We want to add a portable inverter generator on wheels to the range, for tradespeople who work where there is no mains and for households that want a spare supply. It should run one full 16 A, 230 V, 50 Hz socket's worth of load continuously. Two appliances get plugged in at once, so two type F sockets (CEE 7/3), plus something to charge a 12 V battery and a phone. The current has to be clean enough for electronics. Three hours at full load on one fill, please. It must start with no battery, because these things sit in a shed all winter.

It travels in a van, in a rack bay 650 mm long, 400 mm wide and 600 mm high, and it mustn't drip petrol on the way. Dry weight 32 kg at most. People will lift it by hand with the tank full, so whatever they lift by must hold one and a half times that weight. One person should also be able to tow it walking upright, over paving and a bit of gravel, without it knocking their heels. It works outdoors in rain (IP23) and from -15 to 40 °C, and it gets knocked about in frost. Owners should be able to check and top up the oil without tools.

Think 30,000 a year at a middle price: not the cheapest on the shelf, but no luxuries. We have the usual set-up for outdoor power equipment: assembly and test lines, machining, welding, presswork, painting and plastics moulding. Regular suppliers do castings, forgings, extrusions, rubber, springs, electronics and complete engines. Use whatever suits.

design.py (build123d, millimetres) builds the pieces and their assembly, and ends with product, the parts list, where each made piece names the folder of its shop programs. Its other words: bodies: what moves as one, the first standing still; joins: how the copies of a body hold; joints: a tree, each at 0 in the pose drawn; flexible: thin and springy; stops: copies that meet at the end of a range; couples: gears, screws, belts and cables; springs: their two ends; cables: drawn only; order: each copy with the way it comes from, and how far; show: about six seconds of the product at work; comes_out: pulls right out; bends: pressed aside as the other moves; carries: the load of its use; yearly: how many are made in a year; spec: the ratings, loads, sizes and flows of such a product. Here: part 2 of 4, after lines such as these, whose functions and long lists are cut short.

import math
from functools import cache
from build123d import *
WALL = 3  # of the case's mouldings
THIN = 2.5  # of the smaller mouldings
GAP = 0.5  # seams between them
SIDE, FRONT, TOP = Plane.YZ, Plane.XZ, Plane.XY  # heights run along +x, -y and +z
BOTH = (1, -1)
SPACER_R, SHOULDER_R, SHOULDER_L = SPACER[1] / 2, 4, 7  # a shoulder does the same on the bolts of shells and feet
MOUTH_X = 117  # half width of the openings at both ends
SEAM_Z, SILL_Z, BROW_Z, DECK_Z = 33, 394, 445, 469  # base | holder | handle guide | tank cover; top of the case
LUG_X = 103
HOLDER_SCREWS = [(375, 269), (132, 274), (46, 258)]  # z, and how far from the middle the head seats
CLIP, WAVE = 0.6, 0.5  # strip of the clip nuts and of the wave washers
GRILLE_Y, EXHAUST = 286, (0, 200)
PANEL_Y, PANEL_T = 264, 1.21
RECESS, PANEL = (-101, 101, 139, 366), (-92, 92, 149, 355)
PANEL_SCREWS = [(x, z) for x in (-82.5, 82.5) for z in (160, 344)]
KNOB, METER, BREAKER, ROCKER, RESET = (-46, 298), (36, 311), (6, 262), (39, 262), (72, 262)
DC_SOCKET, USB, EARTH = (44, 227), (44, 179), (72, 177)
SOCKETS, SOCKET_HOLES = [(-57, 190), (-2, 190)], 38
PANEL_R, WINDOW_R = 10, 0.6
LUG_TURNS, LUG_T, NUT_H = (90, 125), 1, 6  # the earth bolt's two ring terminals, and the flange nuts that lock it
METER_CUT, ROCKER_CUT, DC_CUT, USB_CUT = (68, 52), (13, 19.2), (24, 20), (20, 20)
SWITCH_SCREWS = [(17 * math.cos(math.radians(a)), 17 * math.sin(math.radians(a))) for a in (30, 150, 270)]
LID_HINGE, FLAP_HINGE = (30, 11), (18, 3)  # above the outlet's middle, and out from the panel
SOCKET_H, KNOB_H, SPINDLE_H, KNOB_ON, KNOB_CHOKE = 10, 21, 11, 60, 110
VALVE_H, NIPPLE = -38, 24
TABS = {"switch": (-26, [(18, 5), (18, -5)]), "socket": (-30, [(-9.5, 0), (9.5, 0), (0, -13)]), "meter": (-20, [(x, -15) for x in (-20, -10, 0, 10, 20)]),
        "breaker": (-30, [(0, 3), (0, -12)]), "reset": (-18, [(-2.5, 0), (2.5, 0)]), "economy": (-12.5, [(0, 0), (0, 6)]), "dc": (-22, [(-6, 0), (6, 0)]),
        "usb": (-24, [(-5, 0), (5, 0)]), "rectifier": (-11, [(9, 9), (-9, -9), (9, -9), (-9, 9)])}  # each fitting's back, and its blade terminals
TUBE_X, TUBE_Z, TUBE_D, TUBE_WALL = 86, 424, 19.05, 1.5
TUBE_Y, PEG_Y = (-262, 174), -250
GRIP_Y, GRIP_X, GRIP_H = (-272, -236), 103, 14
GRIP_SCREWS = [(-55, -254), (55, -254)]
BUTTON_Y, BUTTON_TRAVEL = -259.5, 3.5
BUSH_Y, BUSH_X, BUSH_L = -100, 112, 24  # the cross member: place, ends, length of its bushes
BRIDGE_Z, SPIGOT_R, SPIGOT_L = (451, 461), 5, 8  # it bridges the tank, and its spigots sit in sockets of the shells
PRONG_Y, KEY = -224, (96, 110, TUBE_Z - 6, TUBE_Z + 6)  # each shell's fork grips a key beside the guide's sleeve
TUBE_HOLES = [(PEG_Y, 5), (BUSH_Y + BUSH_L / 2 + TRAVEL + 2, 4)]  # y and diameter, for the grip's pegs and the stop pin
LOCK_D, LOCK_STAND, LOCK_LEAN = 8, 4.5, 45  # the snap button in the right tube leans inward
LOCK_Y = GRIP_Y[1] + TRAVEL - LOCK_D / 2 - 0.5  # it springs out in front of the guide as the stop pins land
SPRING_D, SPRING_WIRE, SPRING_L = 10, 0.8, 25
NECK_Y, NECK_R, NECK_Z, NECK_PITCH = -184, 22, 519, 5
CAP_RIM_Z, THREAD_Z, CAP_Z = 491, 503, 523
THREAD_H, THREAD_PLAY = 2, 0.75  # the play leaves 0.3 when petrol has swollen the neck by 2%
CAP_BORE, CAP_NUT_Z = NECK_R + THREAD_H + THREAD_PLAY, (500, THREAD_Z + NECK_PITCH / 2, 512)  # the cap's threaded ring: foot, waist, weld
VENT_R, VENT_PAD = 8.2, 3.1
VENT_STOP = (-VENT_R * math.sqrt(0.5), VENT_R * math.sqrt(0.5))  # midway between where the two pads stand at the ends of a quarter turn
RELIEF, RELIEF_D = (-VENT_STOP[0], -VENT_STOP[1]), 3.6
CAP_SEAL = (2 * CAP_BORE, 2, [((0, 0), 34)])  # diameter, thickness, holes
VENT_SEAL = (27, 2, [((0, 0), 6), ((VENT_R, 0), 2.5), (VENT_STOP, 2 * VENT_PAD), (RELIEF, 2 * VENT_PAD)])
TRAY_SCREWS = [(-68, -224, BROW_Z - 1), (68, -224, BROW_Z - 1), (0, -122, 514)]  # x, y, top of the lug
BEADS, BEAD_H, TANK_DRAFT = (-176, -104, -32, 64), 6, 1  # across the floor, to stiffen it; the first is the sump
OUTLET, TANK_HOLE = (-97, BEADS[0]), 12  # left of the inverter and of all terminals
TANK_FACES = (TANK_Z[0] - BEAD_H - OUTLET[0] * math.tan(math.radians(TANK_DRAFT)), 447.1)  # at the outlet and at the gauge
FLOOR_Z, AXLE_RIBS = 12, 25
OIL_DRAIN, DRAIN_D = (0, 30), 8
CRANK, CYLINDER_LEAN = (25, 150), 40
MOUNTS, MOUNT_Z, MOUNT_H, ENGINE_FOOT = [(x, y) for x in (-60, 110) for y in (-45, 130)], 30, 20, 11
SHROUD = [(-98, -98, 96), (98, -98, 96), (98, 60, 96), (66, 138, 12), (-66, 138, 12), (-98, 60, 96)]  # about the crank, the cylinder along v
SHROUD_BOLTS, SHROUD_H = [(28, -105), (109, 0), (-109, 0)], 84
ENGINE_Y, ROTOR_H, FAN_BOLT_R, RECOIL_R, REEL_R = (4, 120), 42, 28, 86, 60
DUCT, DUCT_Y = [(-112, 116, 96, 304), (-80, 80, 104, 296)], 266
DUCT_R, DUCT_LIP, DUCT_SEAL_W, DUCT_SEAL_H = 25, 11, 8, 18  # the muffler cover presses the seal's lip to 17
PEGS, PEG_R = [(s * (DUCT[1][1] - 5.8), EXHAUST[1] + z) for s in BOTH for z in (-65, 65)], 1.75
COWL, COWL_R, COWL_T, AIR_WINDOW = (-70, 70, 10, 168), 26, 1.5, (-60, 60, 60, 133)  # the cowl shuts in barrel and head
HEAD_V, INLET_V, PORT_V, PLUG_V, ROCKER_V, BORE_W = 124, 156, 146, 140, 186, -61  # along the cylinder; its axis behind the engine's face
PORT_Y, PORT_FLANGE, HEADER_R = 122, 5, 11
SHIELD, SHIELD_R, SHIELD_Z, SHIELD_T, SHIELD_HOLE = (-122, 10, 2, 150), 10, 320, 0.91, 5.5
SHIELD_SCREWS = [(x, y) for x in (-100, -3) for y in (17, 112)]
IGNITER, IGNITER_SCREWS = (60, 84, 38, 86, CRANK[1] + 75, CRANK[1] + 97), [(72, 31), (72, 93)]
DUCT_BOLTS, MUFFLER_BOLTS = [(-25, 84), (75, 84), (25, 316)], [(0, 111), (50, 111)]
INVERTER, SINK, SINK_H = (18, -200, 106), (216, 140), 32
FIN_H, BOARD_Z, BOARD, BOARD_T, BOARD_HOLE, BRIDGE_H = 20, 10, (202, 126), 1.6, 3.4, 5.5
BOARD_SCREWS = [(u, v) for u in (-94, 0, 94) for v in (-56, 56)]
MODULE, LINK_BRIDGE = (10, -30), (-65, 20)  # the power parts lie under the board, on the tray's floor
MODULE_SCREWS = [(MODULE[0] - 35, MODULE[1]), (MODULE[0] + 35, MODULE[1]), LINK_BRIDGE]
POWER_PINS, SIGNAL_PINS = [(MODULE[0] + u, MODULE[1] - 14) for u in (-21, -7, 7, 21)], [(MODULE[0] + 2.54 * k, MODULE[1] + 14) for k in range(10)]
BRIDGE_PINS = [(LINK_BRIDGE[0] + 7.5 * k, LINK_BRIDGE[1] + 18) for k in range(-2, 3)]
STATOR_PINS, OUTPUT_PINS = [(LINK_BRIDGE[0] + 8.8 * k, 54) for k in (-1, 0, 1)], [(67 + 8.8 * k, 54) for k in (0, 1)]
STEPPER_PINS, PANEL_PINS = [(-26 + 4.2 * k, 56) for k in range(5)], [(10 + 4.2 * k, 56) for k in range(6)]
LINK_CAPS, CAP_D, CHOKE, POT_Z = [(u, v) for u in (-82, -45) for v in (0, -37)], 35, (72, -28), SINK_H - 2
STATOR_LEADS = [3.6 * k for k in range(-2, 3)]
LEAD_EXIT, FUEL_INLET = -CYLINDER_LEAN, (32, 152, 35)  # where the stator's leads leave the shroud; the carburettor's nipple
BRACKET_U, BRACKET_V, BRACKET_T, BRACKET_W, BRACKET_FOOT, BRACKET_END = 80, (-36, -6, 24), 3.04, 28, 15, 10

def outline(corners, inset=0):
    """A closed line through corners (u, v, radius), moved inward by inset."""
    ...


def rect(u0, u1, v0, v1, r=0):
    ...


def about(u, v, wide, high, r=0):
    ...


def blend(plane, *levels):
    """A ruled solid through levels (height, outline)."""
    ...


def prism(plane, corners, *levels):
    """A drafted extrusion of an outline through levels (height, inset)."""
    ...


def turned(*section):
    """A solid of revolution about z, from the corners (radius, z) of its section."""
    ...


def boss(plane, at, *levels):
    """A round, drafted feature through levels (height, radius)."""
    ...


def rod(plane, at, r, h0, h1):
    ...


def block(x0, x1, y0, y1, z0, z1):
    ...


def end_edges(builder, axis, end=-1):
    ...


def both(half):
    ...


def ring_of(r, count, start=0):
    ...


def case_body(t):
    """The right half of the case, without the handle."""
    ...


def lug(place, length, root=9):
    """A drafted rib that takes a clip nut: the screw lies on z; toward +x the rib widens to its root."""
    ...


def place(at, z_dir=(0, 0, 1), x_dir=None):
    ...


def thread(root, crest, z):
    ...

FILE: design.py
def make_tank_plug():
    """Welded over the hole that the tank is blown through."""
    r = TANK_HOLE / 2
    return turned((0, 0), (r - 2, 0), (r - 1.9, -3), (r - 0.5, -3), (r - 0.3, 0), (r + WALL, 0), (r + WALL - 0.05, THIN), (0, THIN))

def make_tank_bush():
    with BuildPart() as bush:
        add(prism(TOP, about(0, 0, 46, 32, 8.5), (0, 0), (14, 0)))
        add(prism(TOP, about(0, 0, 40, 26, 8), (-1, 0.1), (14 - WALL, 0.4)), mode=Mode.SUBTRACT)
    return bush.part


def make_filler_collar():
    with BuildPart() as collar:
        add(turned((NECK_R - 0.6, 2), (40, 2), (42, 0), (45.5, 0), (41.5, 7), (41.5, 13), (39, 13), (38.5, 4.5), (NECK_R - 0.6, 4.5)))
    return collar.part


def cap_body(t):
    with BuildPart() as body:
        add(boss(TOP, (0, 0), (CAP_RIM_Z - t, 31.7 - t), (CAP_Z - t, 31.1 - t)))
        fillet(end_edges(body, Axis.Z), 5.5 - t)
    return body.part


@cache
def make_fuel_cap():
    with BuildPart() as rib:
        add(prism(SIDE, [(-9, CAP_RIM_Z, 0), (9, CAP_RIM_Z, 0), (8, 515, 5), (-8, 515, 5)], (29, 0), (34, 0)))
        add(boss(TOP, (0, 0), (CAP_RIM_Z, 33), (516, 32.4)), mode=Mode.INTERSECT)
    with BuildPart() as cap:
        add(cap_body(0))
        with PolarLocations(0, 6, -25):
            add(rib.part)
        add(cap_body(THIN), mode=Mode.SUBTRACT)
        add(turned((CAP_BORE + 0.1, CAP_NUT_Z[2]), (CAP_BORE + 1.8, CAP_NUT_Z[2]), (CAP_BORE + 1.9, CAP_Z - 1), (CAP_BORE, CAP_Z - 1)))  # seat for the ring
        add(Pos(*VENT_STOP, CAP_Z) * turned((1.5, 0), (VENT_PAD + 0.05, 0), (VENT_PAD, 5), (1.6, 5)))
        add([rod(TOP, at, r, CAP_Z - 4, CAP_Z + 1) for at, r in (((0, 0), 3.65), ((VENT_R, 0), 1), (RELIEF, RELIEF_D / 2))], mode=Mode.SUBTRACT)
    return cap.part


def make_cap_ring():
    """Spin welded into the cap; its lip centres it and traps the flash. Open at both ends, it takes one turn of full depth without an undercut."""
    r, (foot, waist, weld) = CAP_BORE, CAP_NUT_Z
    with BuildPart() as ring:
        add(turned((r + 0.1, foot), (r + 3.2, foot), (r + 3.05, weld + 2), (r + 1.95, weld + 2), (r + 1.9, weld), (r + 0.1, weld), (r, waist)))
        add(thread(r + 0.1, NECK_R + THREAD_PLAY, THREAD_Z))
    return ring.part


def disc(d, thickness, holes):
    with BuildPart() as part:
        with BuildSketch():
            Circle(d / 2)
            for at, hole in holes:
                with Locations(at):
                    Circle(hole / 2, mode=Mode.SUBTRACT)
        extrude(amount=thickness)
    return part.part


def make_cap_seal():
    return disc(*CAP_SEAL)


def make_vent_seal():
    """Its lip grips the knob's stem."""
    return disc(*VENT_SEAL) + turned((3, 1), (4.5, 1), (3.9, 3.5), (3, 3.5))


def make_vent_knob():
    """One of its two pads shuts the vent hole; a quarter turn opens it."""
    with BuildPart() as knob:
        add(boss(TOP, (0, 0), (2.6, 14.3), (11, 14)))
        fillet(end_edges(knob, Axis.Z), 4)
        add(boss(TOP, (0, 0), (10, 8.8), (12, 8.2)))
        add(boss(TOP, (0, 0), (1, 12.4), (7, 12.2), (9, 10.6)), mode=Mode.SUBTRACT)
        add(boss(TOP, (0, 0), (11.2, 6.6), (13, 7)), mode=Mode.SUBTRACT)
        add([boss(TOP, (s * VENT_R, 0), (1.55, VENT_PAD), (9.5, VENT_PAD + 0.08)) for s in BOTH])
        add([boss(TOP, (s * VENT_R, 0), (1, 1.9), (8.5, 1.8)) for s in BOTH], mode=Mode.SUBTRACT)
        add(boss(TOP, (0, 0), (-THIN - 0.05, 3.4), (9.5, 3.55)))
        add(boss(TOP, (0, 0), (-3, 1.42), (9.6, 1.29)), mode=Mode.SUBTRACT)
    return knob.part


# ---------------------------------------------------------------- pull handle
GUIDE_LUGS = [place(at, x_dir=(0, -1, 0)) for at in TRAY_SCREWS[:2]]


def toward_lock(x):
    """A plane on the axis of the tube at x: its z points along the snap button, its x forward."""
    return Plane((x, 0, TUBE_Z), x_dir=(0, -1, 0), z_dir=Vector(0, 0, 1).rotate(Axis.Y, -LOCK_LEAN))


def lock_tunnel(t):
    """Room for the snap button on the right sleeve, moved outward by t."""
    top, back = TUBE_D / 2 + LOCK_STAND + 0.7 + t, -GRIP_Y[1] - WALL
    levels = ((214, 0.1), (back + 1, -0.1)) if t else ((213, -0.2), (back, 0))
    return toward_lock(TUBE_X).location * prism(SIDE, rect(-4.6 - t, 4.6 + t, 0, top, 2 + t), *levels)


def lock_ramp():
    """A rib in the tunnel, which presses the snap button in as the handle is drawn."""
    top, low = TUBE_D / 2 + LOCK_STAND + 1.5, TUBE_D / 2 + 0.1
    return toward_lock(TUBE_X).location * blend(SIDE, *((x, outline(rect(-half, half, z, top))) for x, half, z in ((214, 1, top - 0.6), (231, 1.2, low), (234, 1.25, low))))


def guide_pocket(t):
    return prism(FRONT, rect(-107, 107, SILL_Z + GAP + WALL, BROW_Z - GAP - WALL, 6), (-GRIP_Y[1] - t, 0.5 - t), (290, -0.1 - t))


def guide_ear(side, h0, h1):
    z = HOLDER_SCREWS[0][0]
    return prism(FRONT, [(side * (LUG_X - 8), SILL_Z + 2, 0), (side * (LUG_X - 8), z - 7, 7), (side * (LUG_X + 7), z - 7, 7), (side * (LUG_X + 7), SILL_Z + 2, 0)], (h0, 0), (h1, 0))


@cache
def make_handle_guide():
    back, (ear_z, seat) = -GRIP_Y[1] - WALL, HOLDER_SCREWS[0]
    face = rect(GAP - MOUTH_X, MOUTH_X - GAP, SILL_Z + GAP, BROW_Z - GAP)
    with BuildPart() as guide:
        add(prism(FRONT, face, (back, 0.5), (290, -0.1)))
        add(both(case_body(0)), mode=Mode.INTERSECT)
        with BuildPart(mode=Mode.SUBTRACT):  # cored behind the side flanges
            add(both(case_body(WALL)))
            add(prism(FRONT, rect(-110.3, 110.3, 380, 460), (back - 1, 0.5), (290, -0.1)), mode=Mode.SUBTRACT)
        add([boss(FRONT, (s * TUBE_X, TUBE_Z), (214, 12.4), (back + 1, 12.6)) for s in BOTH] + [lock_tunnel(2)])  # tube sleeves
        keys = [rect(*sorted((s * KEY[0], s * KEY[1])), *KEY[2:], 1) for s in BOTH]
        add([prism(FRONT, key, (216, 0.1), (back + 1, -0.1)) for key in keys])
        add([prism(FRONT, about(s * (KEY[1] - 6), TUBE_Z, 7, 7, 1), (215, 0), (back, 0.2)) for s in BOTH] + [lock_tunnel(0)], mode=Mode.SUBTRACT)
        add([lock_ramp(), *(lug(at, 11) for at in GUIDE_LUGS)])
        add([guide_ear(s, seat - 2 * WALL, seat - WALL) for s in BOTH])
        add(guide_pocket(0), mode=Mode.SUBTRACT)
        add([prism(FRONT, about(s * 71, SILL_Z + 6, 4, 8, 1.8), (back + 1, 0), (273, 0.4)) for s in BOTH])  # ribs under the grip
        add([boss(FRONT, (s * TUBE_X, TUBE_Z), (213, TUBE_D / 2 + 0.5), (back + 4, TUBE_D / 2 + 0.28)) for s in BOTH], mode=Mode.SUBTRACT)
        add([rod(FRONT, (s * LUG_X, ear_z), 3.3, seat - 8, seat) for s in BOTH], mode=Mode.SUBTRACT)
        add(prism(FRONT, rect(-7, 7, TUBE_Z - 1, TUBE_Z + BUTTON_TRAVEL + 3.3), (back - 1, 0), (back + 4, 0)), mode=Mode.SUBTRACT)  # window for the catch
    return guide.part


def grip_body(t):
    """Half of the pull grip, standing on its split."""
    with BuildPart() as body:
        add(prism(TOP, rect(-GRIP_X, GRIP_X, *GRIP_Y, 11), (-t, t), (GRIP_H - t, 0.2 + t)))
        fillet(end_edges(body, Axis.Z), 7.5 - t)
    return body.part


def grip_half():
    with BuildPart() as half:
        add(grip_body(0))
        add(grip_body(THIN), mode=Mode.SUBTRACT)
        for s in BOTH:  # a cradle and a peg hold each tube
            add(prism(TOP, about(s * TUBE_X, TUBE_Y[0] + 3, 23, 2), (3, 0.1), (GRIP_H - 2, 0)))
            add(rod(FRONT, (s * TUBE_X, 0), TUBE_D / 2, -GRIP_Y[1] - 1, -TUBE_Y[0]), mode=Mode.SUBTRACT)
            add(boss(TOP, (s * TUBE_X, PEG_Y), (6.5, 2.4), (GRIP_H - 1, 2.5)))
    return half.part


def make_grip_top():
    with BuildPart() as top:
        add(grip_half())
        add([boss(TOP, at, (0, 3.5), (GRIP_H - 1, 3.7)) for at in GRIP_SCREWS])
        add([boss(TOP, at, (-1, 1.42), (GRIP_H - 2, 1.29)) for at in GRIP_SCREWS], mode=Mode.SUBTRACT)
        add(prism(TOP, rect(-15.3, 15.3, GRIP_Y[0] - 5, BUTTON_Y + 8.8), (-1, -0.15), (GRIP_H + 1, 0)), mode=Mode.SUBTRACT)  # for the button
        add(prism(TOP, about(0, GRIP_Y[1], 12.6, 14), (-1, -0.1), (BUTTON_TRAVEL + WALL, 0)), mode=Mode.SUBTRACT)  # for its catch
    return top.part


def make_grip_bottom():
    with BuildPart() as bottom:
        add(grip_half())
        add([boss(TOP, at, (0, 6), (GRIP_H - 1, 6.3)) for at in GRIP_SCREWS])
        add([boss(TOP, at, (-1, 1.9), (THIN, 1.9), (THIN, 4), (GRIP_H + 1, 4.2)) for at in GRIP_SCREWS], mode=Mode.SUBTRACT)
        add(turned((2.25, -1), (3.7, -1), (3.85, GRIP_H - 1), (2.1, GRIP_H - 1)).moved(Pos(0, BUTTON_Y)))  # guides the button's stem
    return bottom.part.mirror(TOP)

def button_body(t):
    with BuildPart() as body:
        add(prism(TOP, rect(-15, 15, GRIP_Y[0] - GAP, BUTTON_Y + 8.5), (BUTTON_TRAVEL - t, t), (GRIP_H + 1.5 - t, 0.15 + t)))
        fillet(end_edges(body, Axis.Z).sort_by(Axis.Y)[0], 7.5 - t)
    return body.part


def make_release_button():
    """Its arm hooks behind the guide's back wall."""
    low, hook, tip = BUTTON_TRAVEL, GRIP_Y[1] + WALL + 0.8, GRIP_Y[1] + WALL + 8.5
    with BuildPart() as button:
        add(button_body(0))
        add(prism(SIDE, [(BUTTON_Y + 7, low, 0), (tip, low, 0), (tip, low + 2, 0), (hook + 1, low + 5.5, 0), (hook, low + 5.5, 0), (hook, low + WALL, 0), (BUTTON_Y + 7, low + WALL, 0)],
                  (-6, 0), (6, 0)) & prism(TOP, rect(-6, 6, GRIP_Y[0], tip + 1), (low, 0), (low + 6, 0.1)))
        add(button_body(2), mode=Mode.SUBTRACT)
        add(boss(TOP, (0, BUTTON_Y), (-6, 1.85), (GRIP_H, 2.05)))
    return button.part


def make_button_spring():
    return disc(SPRING_D, SPRING_L, [((0, 0), SPRING_D - 2 * SPRING_WIRE)])


def make_pull_tube():
    with BuildPart() as tube:
        with BuildSketch(FRONT.offset(-TUBE_Y[1])):
            Circle(TUBE_D / 2)
            Circle(TUBE_D / 2 - TUBE_WALL, mode=Mode.SUBTRACT)
        extrude(amount=TUBE_Y[1] - TUBE_Y[0])
        add([rod(TOP, (0, y), d / 2, -TUBE_D, TUBE_D) for y, d in TUBE_HOLES], mode=Mode.SUBTRACT)
        add(rod(TOP.rotated((0, -LOCK_LEAN, 0)), (0, LOCK_Y), LOCK_D / 2 + 0.15, 0, TUBE_D), mode=Mode.SUBTRACT)
    return tube.part


def make_cross_member():
    """An I-section bridge over the tank with a bush for each tube; the snap button passes through a slot."""
    (low, top), end = BRIDGE_Z, BUSH_X - SPIGOT_L
    half = [(TUBE_X - 12, low, 6), (TUBE_X - 2, low - 8, 6), (TUBE_X - 2, TUBE_Z - 12, 0), (end, TUBE_Z - 12, 4), (end, top - 12, 6), (end - 12, top, 6)]
    frame = half + [(-x, z, r) for x, z, r in reversed(half)]
    with BuildPart() as member:
        add(prism(FRONT, frame, (-10, 0.15), (0, 0), (10, 0.15)))
        add([prism(FRONT, frame, (s * WALL / 2, THIN + 0.15), (s * 11, THIN)) for s in BOTH], mode=Mode.SUBTRACT)
        for s in BOTH:
            add(boss(FRONT, (s * TUBE_X, TUBE_Z), (-BUSH_L / 2, 12.5), (0, 12.7), (BUSH_L / 2, 12.5)))
            add(boss(SIDE, (0, TUBE_Z), (s * (TUBE_X + 10), SPIGOT_R + 0.15), (s * (BUSH_X - 1), SPIGOT_R - 0.05), (s * BUSH_X, SPIGOT_R - 0.8)))
            add(boss(FRONT, (s * TUBE_X, TUBE_Z), (-13, TUBE_D / 2 + 0.25), (13, TUBE_D / 2 + 0.5)), mode=Mode.SUBTRACT)
            add(boss(SIDE, (0, TUBE_Z), (s * (TUBE_X + 12), 1.8), (s * (BUSH_X + 1), 1.95)), mode=Mode.SUBTRACT)
        add(toward_lock(TUBE_X).location * prism(SIDE, rect(-4.6, 4.6, 0, 15), (-13, 0), (13, -0.25)), mode=Mode.SUBTRACT)
    return member.part


def make_snap_button():
    """A hairpin leaf in the tube's bore, with its button along z."""
    seat = math.sqrt((TUBE_D / 2 - TUBE_WALL) ** 2 - 4 ** 2) - 0.05
    z, flat = seat - 0.25, LOCK_D / 2 + 2
    with BuildPart() as clip:
        with BuildSketch(FRONT):
            with BuildLine():
                FilletPolyline((flat, z), (-flat, z), (-38, 2.4), (-38, -2.4), (-flat, -z), (flat, -z), radius=1.8)
            trace(line_width=0.5)
        extrude(amount=4, both=True)
        add(rod(TOP, (0, 0), LOCK_D / 2, seat, TUBE_D / 2 + LOCK_STAND))
        fillet(end_edges(clip, Axis.Z), 2)
    return clip.part


# ---------------------------------------------------------------- control panel
# Fittings stand on the panel's face at z = 0, with +y up.
def socket_screws():
    return [(x + a * SOCKET_HOLES / 2, z + b * SOCKET_HOLES / 2) for x, z in SOCKETS for a in BOTH for b in BOTH]


def switch_screws():
    return [(KNOB[0] + x, KNOB[1] + z) for x, z in SWITCH_SCREWS]


def panel_holes():
    """Round holes (place, diameter) and windows (place, size)."""
    rounds = [(at, 5.2) for at in PANEL_SCREWS] + [(at, 4.5) for at in socket_screws() + switch_screws()] + [(at, 41) for at in SOCKETS]
    return rounds + [(KNOB, 12), (BREAKER, 10.5), (RESET, 12.4), (EARTH, 6.4)], [(METER, METER_CUT), (ROCKER, ROCKER_CUT), (DC_SOCKET, DC_CUT), (USB, USB_CUT)]


def make_control_panel():
    rounds, windows = panel_holes()
    with BuildPart() as panel:
        with BuildSketch():
            add(Face(outline(rect(*PANEL, PANEL_R))))
            for at, d in rounds:
                with Locations(at):
                    Circle(d / 2, mode=Mode.SUBTRACT)
            for at, size in windows:
                with Locations(at):
                    RectangleRounded(*size, WINDOW_R, mode=Mode.SUBTRACT)
        extrude(amount=-PANEL_T)
    return panel.part


def knob_body(t):
    with BuildPart() as bar:
        add(prism(TOP, [(-7, -27, 4), (7, -27, 4), (12, 0, 60), (7, 27, 4), (-7, 27, 4), (-12, 0, 60)], (4, t - 0.6), (26, t)))
        add(rod(SIDE, (0, KNOB_H - 64), 64 - t, -20, 20), mode=Mode.INTERSECT)
    with BuildPart() as body:
        add(boss(TOP, (0, 0), (1 - t, 30 - t), (5 - 0.4 * t, 29.95 - t), (8 - t, 26 - 0.4 * t)))
        add(bar.part)
        add(rod(TOP, (0, 0), 5 + t, SPINDLE_H + 2 - t, 26), mode=Mode.SUBTRACT)
    return body.part


def make_knob():
    with BuildPart() as knob:
        add(knob_body(0))
        add(knob_body(2), mode=Mode.SUBTRACT)
        add(boss(TOP, (0, 0), (3, 4.8), (SPINDLE_H + 1, 5)))
        add(prism(TOP, [(-3, -3, 2.95), (3, -3, 2.95), (3, 2.2, 0), (-3, 2.2, 0)], (2, -0.13), (SPINDLE_H, -0.04)), mode=Mode.SUBTRACT)  # for the spindle
        add(rod(TOP, (0, 0), 1.7, SPINDLE_H - 1, SPINDLE_H + 3), mode=Mode.SUBTRACT)
        add(block(-1, 1, 9, 26, 12, 30) - rod(SIDE, (0, KNOB_H - 64), 63.4, -2, 2), mode=Mode.SUBTRACT)  # pointer
    return knob.part


def make_knob_cover():
    """A soft plug with a ring."""
    return turned((0, 5), (4.2, 5), (4.96, 4.2), (5, 2.2), (5.3, 1.8), (5.3, 0.8), (4.7, 0), (3.5, 0), (3.4, 3.2), (0, 3.2))


def tabs(fitting):
    z, places = TABS[fitting]
    return [block(x - 0.4, x + 0.4, y - 2.4, y + 2.4, z - 7, z) for x, y in places]


def snap_in(cut, deep):
    """The body of a fitting behind its window, with a snap wedge on each side."""
    wide, high = cut[0] / 2 - 0.15, cut[1] / 2 - 0.15
    with BuildPart() as body:
        add(prism(TOP, about(0, 0, 2 * wide, 2 * high, 1), (-deep, 0), (0, 0)))
        add([prism(SIDE, [(s * high, -PANEL_T, 0), (s * (high + 0.65), -PANEL_T - 0.1, 0), (s * high, -8, 0)], (-3, 0), (3, 0)) for s in BOTH])
    return body.part


def make_switch():
    """Stop contact, fuel valve and choke cam on one spindle, with detents at OFF, ON and CHOKE."""
    with BuildPart() as switch:
        add(prism(TOP, about(0, 0, 48, 48, 6), (-26, 0), (-PANEL_T, 0)))
        add([rod(TOP, (0, 0), 10, -44, -26), rod(FRONT, (0, VALVE_H), 2.75, 0, NIPPLE), rod(SIDE, (0, VALVE_H), 2.75, -NIPPLE, 0), *tabs("switch")])
        add([rod(TOP, at, 2, -12, 0) for at in SWITCH_SCREWS] + [rod(TOP, (0, 0), 3.05, -15, 0)], mode=Mode.SUBTRACT)
    return switch.part


def make_switch_spindle():
    with BuildPart() as part:
        add(rod(TOP, (0, 0), 3, -15, SPINDLE_H))
        add([block(-4, 4, 2.2, 4, 2, 15), rod(TOP, (0, 0), 1.5, SPINDLE_H - 10, 15)], mode=Mode.SUBTRACT)  # flat and tapped hole
    return part.part


def make_socket():
    """Type F (CEE 7/3): well 39 x 17.5, holes for 4.8 pins 19 apart, earth clips above and below."""
    up, out = LID_HINGE
    with BuildPart() as socket:
        add(prism(TOP, about(0, 0, 48, 48, 3), (0, 0), (4, 0)))
        add([boss(TOP, (0, 0), (4, 22), (SOCKET_H, 21.5)), rod(TOP, (0, 0), 20.3, -30, 0), *tabs("socket")])
        add(block(-14.5, 14.5, 21, up + 6, 0, out + 5))
        add(block(-11.2, 11.2, 20, up + 7, out - 6.5, 30) - rod(TOP, (0, 0), 21.5, 0, SOCKET_H), mode=Mode.SUBTRACT)
        add(rod(SIDE, LID_HINGE, 1.5, -14.6, 14.6))
        add(rod(TOP, (0, 0), 19.5, SOCKET_H - 17.5, SOCKET_H + 1), mode=Mode.SUBTRACT)
        add([block(-2, 2, s * 18.3 - 1.5, s * 18.3 + 1.5, SOCKET_H - 18, SOCKET_H - 3) for s in BOTH])
        add([rod(TOP, (s * 9.5, 0), 2.75, -27, 0) for s in BOTH], mode=Mode.SUBTRACT)
        add([rod(TOP, (a * SOCKET_HOLES / 2, b * SOCKET_HOLES / 2), 2, -1, 6) for a in BOTH for b in BOTH], mode=Mode.SUBTRACT)
    return socket.part


def make_socket_lid():
    with BuildPart() as lid:
        add(boss(TOP, (0, 0), (SOCKET_H, 22.5), (SOCKET_H + 2, 22.5), (SOCKET_H + 4, 20)) & block(-25, 25, -25, 20.8, 0, 30))
        add([block(-11, 11, -26, LID_HINGE[0], SOCKET_H + 2, SOCKET_H + 6), rod(SIDE, LID_HINGE, 5, -11, 11)])
        add(rod(SIDE, LID_HINGE, 1.55, -12, 12), mode=Mode.SUBTRACT)
    return lid.part


LAMPS = [(25, 15), (25, 7.5), (25, 0)]


def make_meter():
    with BuildPart() as meter:
        add(prism(TOP, about(0, 0, 74, 58, 6), (0, 0), (2, 0.5)))
        add([snap_in(METER_CUT, 20), rod(TOP, (25, -16), 2.8, 2, 3), *tabs("meter")])
        add([block(-28, 12, -12, 17, 0, 3), make_meter_display()], mode=Mode.SUBTRACT)
        add([boss(TOP, at, (-1, 3.3), (0, 3.3), (0, 2.8), (3, 2.8)) for at in LAMPS], mode=Mode.SUBTRACT)
    return meter.part


def make_meter_display():
    return block(-29, 13, -13, 18, -1, 1)


def make_lamp():
    return boss(TOP, (0, 0), (-1, 3.3), (0, 3.3), (0, 2.8), (2.2, 2.8), (2.8, 1.8))


def make_breaker():
    with BuildPart() as breaker:
        add([block(-7, 7, -17, 8, -30, -PANEL_T), rod(TOP, (0, 0), 5, -2, 6), rod(TOP, (0, 0), 3.5, 6, 12), *tabs("breaker")])
    return breaker.part


def make_breaker_nut():
    return turned((5, 0), (8, 0), (8, 3), (6.5, 4), (5, 4))


def make_reset_body():
    with BuildPart() as body:
        add([boss(TOP, (0, 0), (-18, 5), (-12, 5), (-12, 6), (0, 6), (0, 7), (0.7, 7), (1.5, 6.2)), *tabs("reset")])
        add(rod(TOP, (0, 0), 4.6, -2.6, 2), mode=Mode.SUBTRACT)
    return body.part


def make_reset_button():
    return rod(TOP, (0, 0), 4.5, -1, 1.8)


def make_rocker_housing():
    with BuildPart() as housing:
        add([prism(TOP, about(0, 0, 15, 21, 1), (0, 0), (2, 0.3)), snap_in(ROCKER_CUT, 12.5), *tabs("economy")])
        add([block(-5.65, 5.65, -8.45, 8.45, -4.6, 3), rod(SIDE, (0, 1), 0.65, -6.1, 6.1)], mode=Mode.SUBTRACT)
    return housing.part


def make_rocker():
    with BuildPart() as rocker:
        add(prism(SIDE, [(0, 2.3, 0), (9, 5.5, 0), (9, 0.5, 0), (-9, -2.5, 0), (-9, 2.3, 0)], (-5.5, 0), (5.5, 0)) & rod(SIDE, (0, 1), 8.3, -6, 6))
        add(rod(SIDE, (0, 1), 0.6, -6.05, 6.05))
    return rocker.part


def make_dc_socket():
    with BuildPart() as socket:
        add(rod(TOP, (0, 0), 15.5, 0, 3) & block(-16, 16, -12.5, 12.5, 0, 3))
        add([snap_in(DC_CUT, 22), *tabs("dc")])
        for s in BOTH:  # slots for the two slanted blades
            with Locations(Location((s * 5.5, 0, 0), (0, 0, -s * 20))):
                Box(2.6, 11, 32, mode=Mode.SUBTRACT)
    return socket.part


def make_usb_outlet():
    """USB-A mouth, 12.5 x 5.1."""
    with BuildPart() as outlet:
        add([prism(TOP, about(0, 0, 26, 28, 4), (0, 0), (1.5, 0)), snap_in(USB_CUT, 24), *tabs("usb")])
        add([block(s * 3.5 - 1.5, s * 3.5 + 1.5, 13, FLAP_HINGE[0] + 4, 0, 5) for s in BOTH] + [rod(SIDE, FLAP_HINGE, 0.8, -3, 3)])
        add(block(-6.25, 6.25, -2.55, 2.55, -9, 2), mode=Mode.SUBTRACT)
    return outlet.part


def make_usb_flap():
    with BuildPart() as flap:
        add([prism(TOP, rect(-11.5, 11.5, -12.5, 12, 3), (1.5, 0), (4, 0.5)), block(-1.8, 1.8, 11, FLAP_HINGE[0], 2, 4), rod(SIDE, FLAP_HINGE, 2, -1.8, 1.8)])
        add(rod(SIDE, FLAP_HINGE, 0.85, -2, 2), mode=Mode.SUBTRACT)
    return flap.part


# ---------------------------------------------------------------- engine
# On the flywheel side z runs forward along the crank, from the engine's face, and +y along the cylinder.
FLYWHEEL = Plane(origin=(CRANK[0], ENGINE_Y[0], CRANK[1]), x_dir=Vector(1, 0, 0).rotate(Axis.Y, -CYLINDER_LEAN), z_dir=(0, -1, 0))
FOOT_Z = MOUNT_Z + MOUNT_H
PORT_BOLTS = [(s * 20, PORT_V) for s in BOTH]
TOP_HOLES = [(SHIELD_SCREWS, SHIELD_Z), (IGNITER_SCREWS, IGNITER[4])]  # M5
OIL_NECK = Plane((CRANK[0] - 70, 65, 90), z_dir=(-2, 0, 1))


def make_engine():
    (x, z), (y0, y1), roof = CRANK, ENGINE_Y, COWL[3]
    cowl, baffle = rect(*COWL, COWL_R), rect(*DUCT[0], DUCT_R)
    with BuildPart() as barrel:
        add([rod(FRONT, (0, BORE_W), 38, -HEAD_V, 0), prism(FRONT, about(0, BORE_W, 60, 78, 14), (-roof, 0), (-HEAD_V, 0))])  # barrel, head
        add([block(-54, 54, v, v + 2.5, BORE_W - 47, BORE_W + 45) for v in range(86, roof - 8, 8)])  # fins on both
        add(prism(FRONT, about(0, BORE_W, 60, 74, 10), (-ROCKER_V, 2), (-roof, 0)))  # valve cover
        add([rod(TOP, (0, INLET_V), 12, -25, 95), block(-20, 20, INLET_V - 14, INLET_V + 20, 15, 50), rod(FRONT, (0, 32), 12, -INLET_V - 40, -INLET_V)])  # inlet, carburettor, stepper
        add([prism(TOP, about(0, PORT_V, 56, 28, 13), (y0 - PORT_Y, 0), (BORE_W, 0)), rod(SIDE, (PLUG_V, BORE_W), 8, -84, 0)])  # exhaust port, spark plug and its cap
        add([turned((36, -1), (40, -1), (40, 32), (43, 32), (43, 34), (36, 34)), block(-3, 3, 39, 42, 0, 32)])  # keyed spigot for the stator
        add(rod(SIDE, FUEL_INLET[1:], 2.75, 0, FUEL_INLET[0]))
        add([rod(TOP, at, 13, -6, 0) for at in SHROUD_BOLTS] + [rod(TOP, at, 7, -16, 0) for at in SHROUD_BOLTS])
    with BuildPart() as engine:  # the fan's air goes through the back plate, along the fins of barrel and head, and through the baffle into the duct
        add([prism(FLYWHEEL, SHROUD, (-6, 0), (0, 0)), prism(FLYWHEEL, cowl, (y0 - y1, 0), (-6, 0)), prism(FRONT, baffle, (-y1, 0), (COWL_T - y1, 0))])
        add([rod(TOP, at, 5.5, SHIELD_Z - 70, SHIELD_Z) for at in SHIELD_SCREWS])  # posts for the heat shield
        add([prism(FLYWHEEL, cowl, (y0 - y1 + COWL_T, COWL_T), (-6 - COWL_T, COWL_T)), prism(FLYWHEEL, rect(*AIR_WINDOW, 8), (-9, 0), (1, 0))], mode=Mode.SUBTRACT)
        add(prism(FLYWHEEL, cowl, (y0 - y1 - 1, COWL_T), (y0 - y1 + 3, COWL_T)) & prism(FRONT, baffle, (-y1 - 2, THIN), (4 - y1, THIN)), mode=Mode.SUBTRACT)
        add(prism(FRONT, rect(x - 75, x + 75, FOOT_Z + 5, z + 75, 22), (-y1, 0), (-y0 - 6, 0)))  # crankcase
        feet = [rect(MOUNTS[0][0], MOUNTS[3][0], 16, 116)] + [rect(u - 14, u + 14, MOUNTS[0][1] - 14, MOUNTS[3][1] + 14, 10) for u, _ in MOUNTS[::2]]
        add([prism(TOP, foot, (FOOT_Z, 0), (FOOT_Z + ENGINE_FOOT, 0)) for foot in feet])
        add(FLYWHEEL * barrel.part)
        add(prism(FLYWHEEL, rect(-42, 22, INLET_V - 14, INLET_V + 42, 12), (94, 0), (164, 0)))  # air cleaner
        add(boss(OIL_NECK, (0, 0), (-8, 12), (106, 12), (106, 14), (118, 14)))  # the oil filler brings its dipstick to the hatch
        add([rod(TOP, OIL_DRAIN, 7, FLOOR_Z + 8, FOOT_Z), Pos(*OIL_DRAIN, FLOOR_Z + 2) * nut(0, 12, 6)])  # drain pipe and plug, over a hole in the base
        add([block(x - 10, x + 10, y1 - 6, y1, z + 70, DUCT_BOLTS[2][1]), rod(FRONT, DUCT_BOLTS[2], 9, -y1, 16 - y1)])
        add([rod(FLYWHEEL, at, 3, -15.5, 1) for at in SHROUD_BOLTS] + [rod(FRONT, at, 3, -y1 - 1, 15.5 - y1) for at in DUCT_BOLTS + MUFFLER_BOLTS], mode=Mode.SUBTRACT)
        add([rod(FLYWHEEL, at, r, y0 - PORT_Y - 1, y0 - PORT_Y + 14) for at, r in [((0, PORT_V), HEADER_R - 1)] + [(at, 3) for at in PORT_BOLTS]], mode=Mode.SUBTRACT)
        add([rod(TOP, at, 2.5, top - 14, top + 1) for places, top in TOP_HOLES for at in places], mode=Mode.SUBTRACT)
        add([rod(TOP, at, 3.3, FOOT_Z - 1, FOOT_Z + 12) for at in MOUNTS] + [boss(FLYWHEEL, (0, 0), (-30.1, 16), (-23.9, 16), (-23.9, 10.05), (1, 10.05))], mode=Mode.SUBTRACT)
    return engine.part


def make_igniter():
    seat = IGNITER[4]
    with BuildPart() as igniter:
        add([block(*IGNITER), *(prism(TOP, about(*at, 12, 16, 4), (seat, 0), (seat + WALL, 0)) for at in IGNITER_SCREWS)])
        add([rod(TOP, at, 2.75, seat, seat + WALL) for at in IGNITER_SCREWS], mode=Mode.SUBTRACT)
    return igniter.part


def make_heat_shield():
    """Bright sheet between the cylinder head and the tank, with air on both sides."""
    with BuildPart() as shield:
        with BuildSketch():
            add(Face(outline(rect(*SHIELD, SHIELD_R))))
            with Locations(*SHIELD_SCREWS):
                Circle(SHIELD_HOLE / 2, mode=Mode.SUBTRACT)
        extrude(amount=SHIELD_T)
    return shield.part


def muffler_body(t):
    """The can, its tailpipe with the spark arrestor, and the header, which bends from the port into the can's front."""
    w = ENGINE_Y[0] - PORT_Y
    with BuildPart() as header:
        with BuildLine():
            FilletPolyline((0, PORT_V, w + t), (0, PORT_V, w - 16), (0, PORT_V - 36, w - 52), radius=22)
        with BuildSketch(Plane((0, PORT_V, w + t))):
            Circle(HEADER_R - t)
        sweep()
    with BuildPart() as body:
        add(prism(FRONT, rect(-78, 78, 122, 282, 30), (t - 236, t), (-154 - t, t)))
        fillet(body.faces().filter_by(Axis.Y).edges(), 15 - t)
        add([FLYWHEEL * header.part, boss(FRONT, EXHAUST, (-284 - t, 14 - t), (-264 - t, 14 - t), (-264 - t, 11 - t), (-225, 11 - t))])
    return body.part


def make_muffler():
    w = ENGINE_Y[0] - PORT_Y
    with BuildPart() as muffler:
        add([muffler_body(0), prism(FLYWHEEL, about(0, PORT_V, 56, 28, 13), (w - PORT_FLANGE, 0), (w, 0))])
        add([block(-12, 62, ENGINE_Y[1], ENGINE_Y[1] + WALL, 102, 145), block(10, 40, ENGINE_Y[1], 160, 140, 145)])  # stay
        add([muffler_body(1.2)] + [rod(FRONT, at, 3.3, -ENGINE_Y[1] - 4, -ENGINE_Y[1]) for at in MUFFLER_BOLTS], mode=Mode.SUBTRACT)
        add([rod(FLYWHEEL, at, 3.3, w - PORT_FLANGE, w) for at in PORT_BOLTS], mode=Mode.SUBTRACT)
    return muffler.part


def make_stator():
    with BuildPart() as stator:
        add(turned((40, 0), (48, 0), (48, 32), (40, 32)))
        with PolarLocations(56, 18):
            add(block(-10, 9.5, -6, 6, 8, 32))
        add(block(-3, 3, 39, 42, 0, 32), mode=Mode.SUBTRACT)
    return stator.part


def make_rotor():
    with BuildPart() as rotor:
        add(turned((0, -30), (15, -30), (15, -24), (10, -24), (10, 26), (35, 26), (35, ROTOR_H - 4), (67, ROTOR_H - 4), (67, 6), (76, 6), (76, ROTOR_H), (0, ROTOR_H)))
        add(rod(TOP, (0, 0), 14.95, ROTOR_H, ROTOR_H + 6))  # centres fan and starter cup
        add([rod(TOP, at, 3, ROTOR_H - 14, ROTOR_H + 1) for at in ring_of(FAN_BOLT_R, 4)], mode=Mode.SUBTRACT)
    return rotor.part


def make_fan():
    blade = [(48, -1, 0), (86, 14, 0), (85.2, 16.3, 0), (47.2, 1.3, 0)]
    with BuildPart() as fan:
        add(turned((15, 0), (89, 0), (89, WALL), (15, WALL)))
        with PolarLocations(0, 13):
            add(prism(TOP, blade, (1, 0), (35, 0.35)))
        add([rod(TOP, at, SPACER_R, -1, WALL + 1) for at in ring_of(FAN_BOLT_R, 4)], mode=Mode.SUBTRACT)
    return fan.part


def make_starter_cup():
    with BuildPart() as cup:
        add(turned((15, 0), (41, 0), (41, 56), (39.5, 56), (39.5, 1.5), (15, 1.5)))
        add([rod(TOP, at, 3.3, -1, 3) for at in ring_of(FAN_BOLT_R, 4)] + [block(-50, 50, -7, 7, 42, 53), block(-7, 7, -50, 50, 42, 53)], mode=Mode.SUBTRACT)
    return cup.part

def shroud_body(t):
    with BuildPart() as body:
        add(prism(TOP, SHROUD, (-t, t), (SHROUD_H - t, 1.5 + t)))
        fillet(end_edges(body, Axis.Z), 5 - t)
    return body.part


def make_fan_shroud():
    with BuildPart() as shroud:
        add(shroud_body(0))
        add([prism(TOP.rotated((0, 0, math.degrees(math.atan2(v, u)))), rect(90, math.hypot(u, v) + 9, -10, 10, 6), (0, 0), (WALL, 0)) for u, v in SHROUD_BOLTS])
        add(shroud_body(THIN), mode=Mode.SUBTRACT)
        add(prism(TOP.rotated((0, 0, LEAD_EXIT)), rect(90, 110, -10, 10), (-1, 0), (6, 0.3)), mode=Mode.SUBTRACT)
        add([boss(TOP, at, (SHROUD_H - 1, 4.9), (SHROUD_H + 12, 4.7)) for at in ring_of(RECOIL_R, 4, 45)])
        add([boss(TOP, at, (SHROUD_H - 4, 1.95), (SHROUD_H + 13, 1.78)) for at in ring_of(RECOIL_R, 4, 45)], mode=Mode.SUBTRACT)
        add([rod(TOP, (0, 0), 68, SHROUD_H - 4, SHROUD_H + 1)] + [rod(TOP, at, SPACER_R, -1, WALL + 1) for at in SHROUD_BOLTS], mode=Mode.SUBTRACT)
    return shroud.part


def make_recoil_housing():
    with BuildPart() as housing:
        add(turned((0, 40), (70, 40), (76, 34), (76, 0.5), (74, 0.5), (74, 33), (69, 38), (6, 38), (6, 10), (0, 10)))
        with PolarLocations(75, 32, 180 / 32):
            add(block(-4, 4, -5, 5, 3, 32), mode=Mode.SUBTRACT)  # air slots, 9300 mm2
        with PolarLocations(0, 4, 45):
            add(prism(TOP, rect(74.5, RECOIL_R + 7, -7, 7, 3), (12, 0), (14, 0)))
        add([rod(TOP, at, 2.6, 11, 15) for at in ring_of(RECOIL_R, 4, 45)], mode=Mode.SUBTRACT)
    return housing.part


def make_recoil_reel():
    """With its spiral spring, and two pawls that swing out into the starter cup."""
    with BuildPart() as reel:
        add(turned((6.1, 4), (28, 4), (28, 22), (REEL_R + 6, 22), (REEL_R + 6, 25), (REEL_R - 2, 25), (REEL_R - 2, 33), (REEL_R + 6, 33), (REEL_R + 6, 37.8), (6.1, 37.8)))
        with PolarLocations(0, 2):
            add(block(26, 36, -4, 4, 5, 12))  # at rest, 3 inside the cup
    return reel.part


def duct_body(t):
    return blend(FRONT, (t - ENGINE_Y[1], outline(rect(*DUCT[0], DUCT_R), t)), (t - DUCT_Y, outline(rect(*DUCT[1], DUCT_R), t)))


def make_air_duct():
    with BuildPart() as duct:
        add(duct_body(0))
        add([prism(FRONT, about(x, z + 4 * math.copysign(1, CRANK[1] - z), 20, 27, 6), (-ENGINE_Y[1] - WALL, 0), (-ENGINE_Y[1], 0)) for x, z in DUCT_BOLTS])
        add(duct_body(THIN), mode=Mode.SUBTRACT)
        add(prism(FRONT, rect(*DUCT[1], DUCT_R), (-DUCT_Y - 1, DUCT_LIP), (4 - DUCT_Y, DUCT_LIP)), mode=Mode.SUBTRACT)
        add([rod(FRONT, at, SPACER_R, -ENGINE_Y[1] - 4, 1 - ENGINE_Y[1]) for at in DUCT_BOLTS], mode=Mode.SUBTRACT)
        add([rod(FRONT, at, PEG_R, -DUCT_Y - 1, THIN + 0.5 - DUCT_Y) for at in PEGS], mode=Mode.SUBTRACT)
    return duct.part


def seal_lip(t):
    return prism(FRONT, rect(*DUCT[1], DUCT_R), (-DUCT_Y, DUCT_SEAL_W + t), (-DUCT_Y - DUCT_SEAL_H, DUCT_SEAL_W - 4 + t))  # leans outward, clear of the rear cover's cells


def make_duct_seal():
    """Its tall lip follows the engine, and keeps the hot air from turning back into the case; four barbed pegs hold it in the duct."""
    with BuildPart() as seal:
        add([prism(FRONT, rect(*DUCT[1], DUCT_R), (-DUCT_Y, 0), (-DUCT_Y - THIN, 0)), seal_lip(0)])
        add(seal_lip(2), mode=Mode.SUBTRACT)
        add([boss(FRONT.offset(-DUCT_Y), at, (0, PEG_R), (THIN, PEG_R), (THIN, PEG_R + 0.6), (THIN + 5, 1)) for at in PEGS])
    return seal.part


def make_lead_grommet():
    """Sits in the shroud's notch, and grips the stator's five leads."""
    with BuildPart() as grommet:
        add([block(93, 101, -10, 10, 0, 6), block(93, 95, -12, 12, 0, 8), block(99, 101, -12, 12, 0, 8)])
        add([rod(SIDE, (v, 3), 1.3, 92, 102) for v in STATOR_LEADS], mode=Mode.SUBTRACT)
    return grommet.part


# ---------------------------------------------------------------- inverter
# z runs rearward from the tray's floor, +y is up.
SINK_PLANE = Plane(origin=INVERTER, x_dir=(-1, 0, 0), z_dir=(0, 1, 0))
SINK_BOLTS = [(s * BRACKET_U, v) for s in BOTH for v in BRACKET_V[::2]]
RECTIFIER = (-BRACKET_U, BRACKET_V[1])


def sink_body(t):
    with BuildPart() as body:
        add(prism(TOP, about(0, 0, *SINK, 8), (t - WALL, t), (SINK_H - 2, t - 1), (SINK_H + t, t - 1)))
        fillet(end_edges(body, Axis.Z, 0), 4 - t)
    return body.part


def inverter_casting():
    with BuildPart() as tray:
        add(sink_body(0))
        add(sink_body(WALL), mode=Mode.SUBTRACT)
        add([prism(TOP, about(u, 0, 3.2, SINK[1] - 10, 1.5), (-2, 0), (1 - FIN_H, 0.7)) for u in range(-65, 66, 10)])  # fins
        fillet([edge for wire in tray.faces().filter_by(Axis.Z).sort_by(SortBy.AREA)[-2:].sort_by(Axis.Z)[0].inner_wires() for edge in wire.edges()], 0.8)
        add([boss(TOP, at, (-FIN_H, 5), (-2, 5.5)) for at in SINK_BOLTS + [RECTIFIER]])
        add([boss(TOP, at, (-11, 3.1), (-2, 3.5)) for at in MODULE_SCREWS])
        add([boss(TOP, at, (-1, 3.8), (BOARD_Z, 3.4)) for at in BOARD_SCREWS])
        add([boss(TOP, at, (-FIN_H, r), (0, r - 0.8)) for places, r in ((SINK_BOLTS, 2.4), ([RECTIFIER], 2.08)) for at in places], mode=Mode.SUBTRACT)  # cored for drilling
    return tray.part


def make_inverter_tray():
    with BuildPart() as tray:
        add(inverter_casting())
        add([rod(TOP, at, 3, -FIN_H - 1, 1) for at in SINK_BOLTS] + [rod(TOP, RECTIFIER, 2.5, -FIN_H - 1, 1)], mode=Mode.SUBTRACT)
        add([rod(TOP, at, 1.5, low, BOARD_Z + 1) for places, low in ((MODULE_SCREWS, -FIN_H), (BOARD_SCREWS, -WALL - 1)) for at in places], mode=Mode.SUBTRACT)
    return tray.part


def make_inverter_board():
    with BuildPart() as board:
        with BuildSketch():
            Rectangle(*BOARD)
            for places, d in ((BOARD_SCREWS, BOARD_HOLE), (POWER_PINS, 2.2), (SIGNAL_PINS, 1), (BRIDGE_PINS, 1.5), (STATOR_PINS + OUTPUT_PINS, 2.8)):
                with Locations(*places):
                    Circle(d / 2, mode=Mode.SUBTRACT)
        extrude(amount=BOARD_T)
    return board.part


def make_power_module():
    with BuildPart() as module:
        add([prism(TOP, about(*MODULE, 82, 16), (0, 0), (WALL, 0)), prism(TOP, about(*MODULE, 58, 34), (0, 0), (BOARD_Z, 0))])
        add([rod(TOP, at, r, BOARD_Z, BOARD_Z + 3) for places, r in ((POWER_PINS, 0.95), (SIGNAL_PINS, 0.35)) for at in places])
        add([rod(TOP, at, 1.7, -1, WALL + 1) for at in MODULE_SCREWS[:2]], mode=Mode.SUBTRACT)
    return module.part


def make_link_bridge():
    """Its five leads are bent up to the board."""
    with BuildPart() as bridge:
        add(prism(TOP, about(LINK_BRIDGE[0], LINK_BRIDGE[1] + 2.5, 35, 25), (0, 0), (BRIDGE_H, 0)))
        with Locations(*BRIDGE_PINS):
            add(block(-0.5, 0.5, -4, 0, 2.5, 3.1) + block(-0.5, 0.5, -0.3, 0.3, 2.5, BOARD_Z + 3))
            add(block(-1, 1, -0.3, 0.3, BOARD_Z - 3, BOARD_Z))
        add(rod(TOP, LINK_BRIDGE, 1.65, -1, BRIDGE_H + 1), mode=Mode.SUBTRACT)
    return bridge.part


def make_potting():
    """Poured round the board, it shuts in all live metal and holds capacitors and choke, which stand out of it."""
    top = BOARD_Z + BOARD_T
    with BuildPart() as potting:
        add(sink_body(WALL) & block(-SINK[0], SINK[0], -SINK[1], SINK[1], 0, POT_Z))
        add([boss(TOP, at, (-1, 3.8), (BOARD_Z, 3.4)) for at in BOARD_SCREWS] + [rod(TOP, at, 2.8, BOARD_Z, top + 2.4) for at in BOARD_SCREWS], mode=Mode.SUBTRACT)
        add([prism(TOP, about(0, 0, *BOARD), (BOARD_Z, 0), (top, 0)), make_power_module(), make_link_bridge()], mode=Mode.SUBTRACT)
        add([rod(TOP, at, 2.8, 0, h + 2.4) for at, h in zip(MODULE_SCREWS, (WALL, WALL, BRIDGE_H))], mode=Mode.SUBTRACT)
        add([rod(TOP, at, CAP_D / 2, top, SINK_H) for at in LINK_CAPS] + [prism(TOP, about(*CHOKE, 54, 24), (top, 0), (SINK_H, 0))], mode=Mode.SUBTRACT)
        add([rod(TOP, at, r, top, SINK_H) for places, r in ((STATOR_PINS + OUTPUT_PINS, 1.8), (STEPPER_PINS + PANEL_PINS, 0.8)) for at in places], mode=Mode.SUBTRACT)  # the leads
    return potting.part


def make_rectifier():
    with BuildPart() as rectifier:
        add([prism(TOP, about(0, 0, 28.5, 28.5, 2), (-11, 0), (0, 0)), *tabs("rectifier")])
        add(rod(TOP, (0, 0), 2.6, -12, 1), mode=Mode.SUBTRACT)
    return rectifier.part


def bracket_holes():
    """Heights of the upright's holes above the base's floor."""
    return [INVERTER[2] + v - FLOOR_Z - WALL for v in BRACKET_V]


def make_inverter_bracket():
    """The upright's back lies on y = 0; the foot points to -y."""
    t, foot, top = BRACKET_T, BRACKET_FOOT + BRACKET_END, bracket_holes()[-1] + BRACKET_END
    with BuildPart() as bracket:
        add(prism(SIDE, [(0, 0, 2 * t), (0, top, 0), (-t, top, 0), (-t, t, t), (-foot, t, 0), (-foot, 0, 0)], (-BRACKET_W / 2, 0), (BRACKET_W / 2, 0)))
        add([rod(FRONT, (0, z), 3.3, -1, t + 1) for z in bracket_holes()] + [rod(TOP, (0, -BRACKET_FOOT), 3.3, -1, t + 1)], mode=Mode.SUBTRACT)
    return bracket.part


# ---------------------------------------------------------------- standard parts
def pan_screw(d, length, head, high, pointed=False):
    tip = (0.8 * d, 0.1 * d) if pointed else (0.6, d / 2 - 0.6)
    with BuildPart() as screw:
        add(boss(TOP, (0, 0), (-length, tip[1]), (tip[0] - length, d / 2), (0, d / 2), (0, head / 2), (0.45 * high, head / 2), (0.85 * high, 0.4 * head), (high, 0.3 * head)))
        with Locations((0, 0, high)):
            Box(0.5 * head, 0.1 * head, high, mode=Mode.SUBTRACT)
            Box(0.1 * head, 0.5 * head, high, mode=Mode.SUBTRACT)
    return screw.part


def nut(d, flats, high, flange=0, sides=6):
    with BuildPart() as part:
        with BuildSketch():
            RegularPolygon(flats / 2, sides, major_radius=False, rotation=45 * (sides == 4))
        extrude(amount=high)
        if flange:
            add(boss(TOP, (0, 0), (0, flange / 2), (1.1, flange / 2), (2, flats / 2 - 0.1)))
        if d:
            Cylinder(d / 2, 3 * high, mode=Mode.SUBTRACT)
    return part.part


def washer(bore, d, thickness):
    return disc(d, thickness, [((0, 0), bore)])


def flange_bolt(length):
    return nut(0, 10, 6.6, 14.2) + boss(TOP, (0, 0), (-length, 2.3), (1 - length, 3), (0, 3))


def make_shoulder_bolt():
    return flange_bolt(16) + rod(TOP, (0, 0), SHOULDER_R, -SHOULDER_L, 0)


def make_thumb_screw():
    return boss(TOP, (0, 0), (-10, 1.5), (-9.5, 2), (0, 2), (0, 7.7), (0.3, 8), (3.2, 8), (3.5, 7.7))


def insert(d):
    return turned((d / 2, 0), (d / 2 + 0.5, 0), (d / 2 + 0.5, -8), (d / 2, -8))


def make_earth_lug():
    return washer(6.4, 12, LUG_T) + block(4, 14, -2.8, 2.8, 0, LUG_T) + rod(SIDE, (0, 2.8), 3.3, 13, 26.5)


def make_relief_valve():
    """Vapour rises along the groove in its stem, and lifts the umbrella's rim."""
    r = RELIEF_D / 2
    with BuildPart() as valve:
        add(turned((0, 1.5), (2.9, 0.6), (2.9, 0), (r, 0), (r, -THIN), (r + 0.5, -THIN), (1, -THIN - 3), (0, -THIN - 3)))
        add(block(r - 1, 2 * r, -0.5, 0.5, -THIN - 3, 0), mode=Mode.SUBTRACT)
    return valve.part


def make_clip_nut():
    with BuildPart() as clip:
        add(block(-8.2 - CLIP, 9, -7, 7, -WALL - CLIP, CLIP))
        add(block(-8.2, 10, -8, 8, -WALL, 0), mode=Mode.SUBTRACT)
        add(rod(TOP, (0, 0), 4.2, -9, -WALL - CLIP))
        add([rod(TOP, (0, 0), 3, -10, -1), rod(TOP, (0, 0), 3.4, -1, 1)], mode=Mode.SUBTRACT)
    return clip.part


def make_isolator():
    return boss(TOP, (0, 0), (-18, 2.3), (-17.3, 3), (0, 3), (0, 12.5), (MOUNT_H, 12.5), (MOUNT_H, 3), (MOUNT_H + 17.3, 3), (MOUNT_H + 18, 2.3))


def make_circlip():
    with BuildPart() as clip:
        add([turned((5.75, 0), (7.5, 0), (7.5, 1), (5.75, 1)), block(-5, 5, -8.3, -6, 0, 1)])
        add(block(-1.65, 1.65, -10, 0, -1, 2), mode=Mode.SUBTRACT)
    return clip.part


def make_fuel_outlet():
    """Strainer and hose nipple; its flange is welded to the tank's outside, whatever the wall behind it."""
    with BuildPart() as outlet:
        add(boss(TOP, (0, 0), (-20, 2.75), (-3, 2.75), (-3, 10), (0, 10), (0, TANK_HOLE / 2 - 0.3), (2, TANK_HOLE / 2 - 0.3), (2, 3.6), (36, 3.6)))
        add([rod(TOP, (0, 0), 1.6, -21, 33), block(-5, 5, -1, 1, 3, 33)], mode=Mode.SUBTRACT)
    return outlet.part


def make_fuel_gauge():
    return boss(TOP, (0, 0), (-95, 3.6), (-13, 3.6), (-10, 4.8), (-10, 4.1), (2, 4.1), (2, 12), (12, 12))


def make_tank_grommet():
    """As fitted: the gauge's stem swells the long sleeve behind the wall, which may be 2 to 6 thick."""
    return turned((3.6, -2), (8, -2), (8, 0), (TANK_HOLE / 2, 0), (TANK_HOLE / 2, WALL), (6.6, WALL + 0.2), (6.6, 8), (5.6, 10), (3.6, 10))


def make_hose_clamp():
    # Drawn in one with the 6 mm of hose that it squeezes onto the nipple
    return washer(5.5, 9.7, 6) + [block(x - 0.3, x + 0.3, -9, -4, 0, 6) for x in (-2.4, 2.4)]


# ---------------------------------------------------------------- assembly
def on(plane, at, h=0.0, flip=False):
    """A place on a plane, h above it; flipped, it faces the other way."""
    return plane.location * Pos(*at, h) * Rot(0, 180 * flip, 0)


def on_panel(at, h=0.0, flip=False):
    return on(FRONT, at, PANEL_Y + h, flip)


def on_side(side, at, x, flip=False):
    return on(SIDE, at, side * x, (side < 0) != flip)


def on_sink(at, h, flip=False):
    return on(SINK_PLANE, at, h, flip)


OUTLET_PLACE = Location((*OUTLET, TANK_FACES[0]), (0, TANK_DRAFT, 0))
EARTH_LUGS = [on_panel(EARTH, -PANEL_T - NUT_H - k * LUG_T, True) * Rot(0, 0, 180 - turn) for k, turn in enumerate(LUG_TURNS)]


if __name__ == "__main__":
    case_screw, handle_screw, panel_screw = pan_screw(6, 16, 12, 4.6), pan_screw(5, 16, 9.5, 3.7), pan_screw(4, 6, 8, 3.1)
    board_screw, handle_nut = pan_screw(3, 12, 5.6, 2.4), nut(5, 8, 4.7) + turned((2.5, 4.7), (3.75, 4.7), (3.2, 6.2), (2.5, 6.2))
    cover_screw, small_screw = pan_screw(4.8, 16, 9.1, 4, True), pan_screw(3.5, 13, 6.6, 2.9, True)
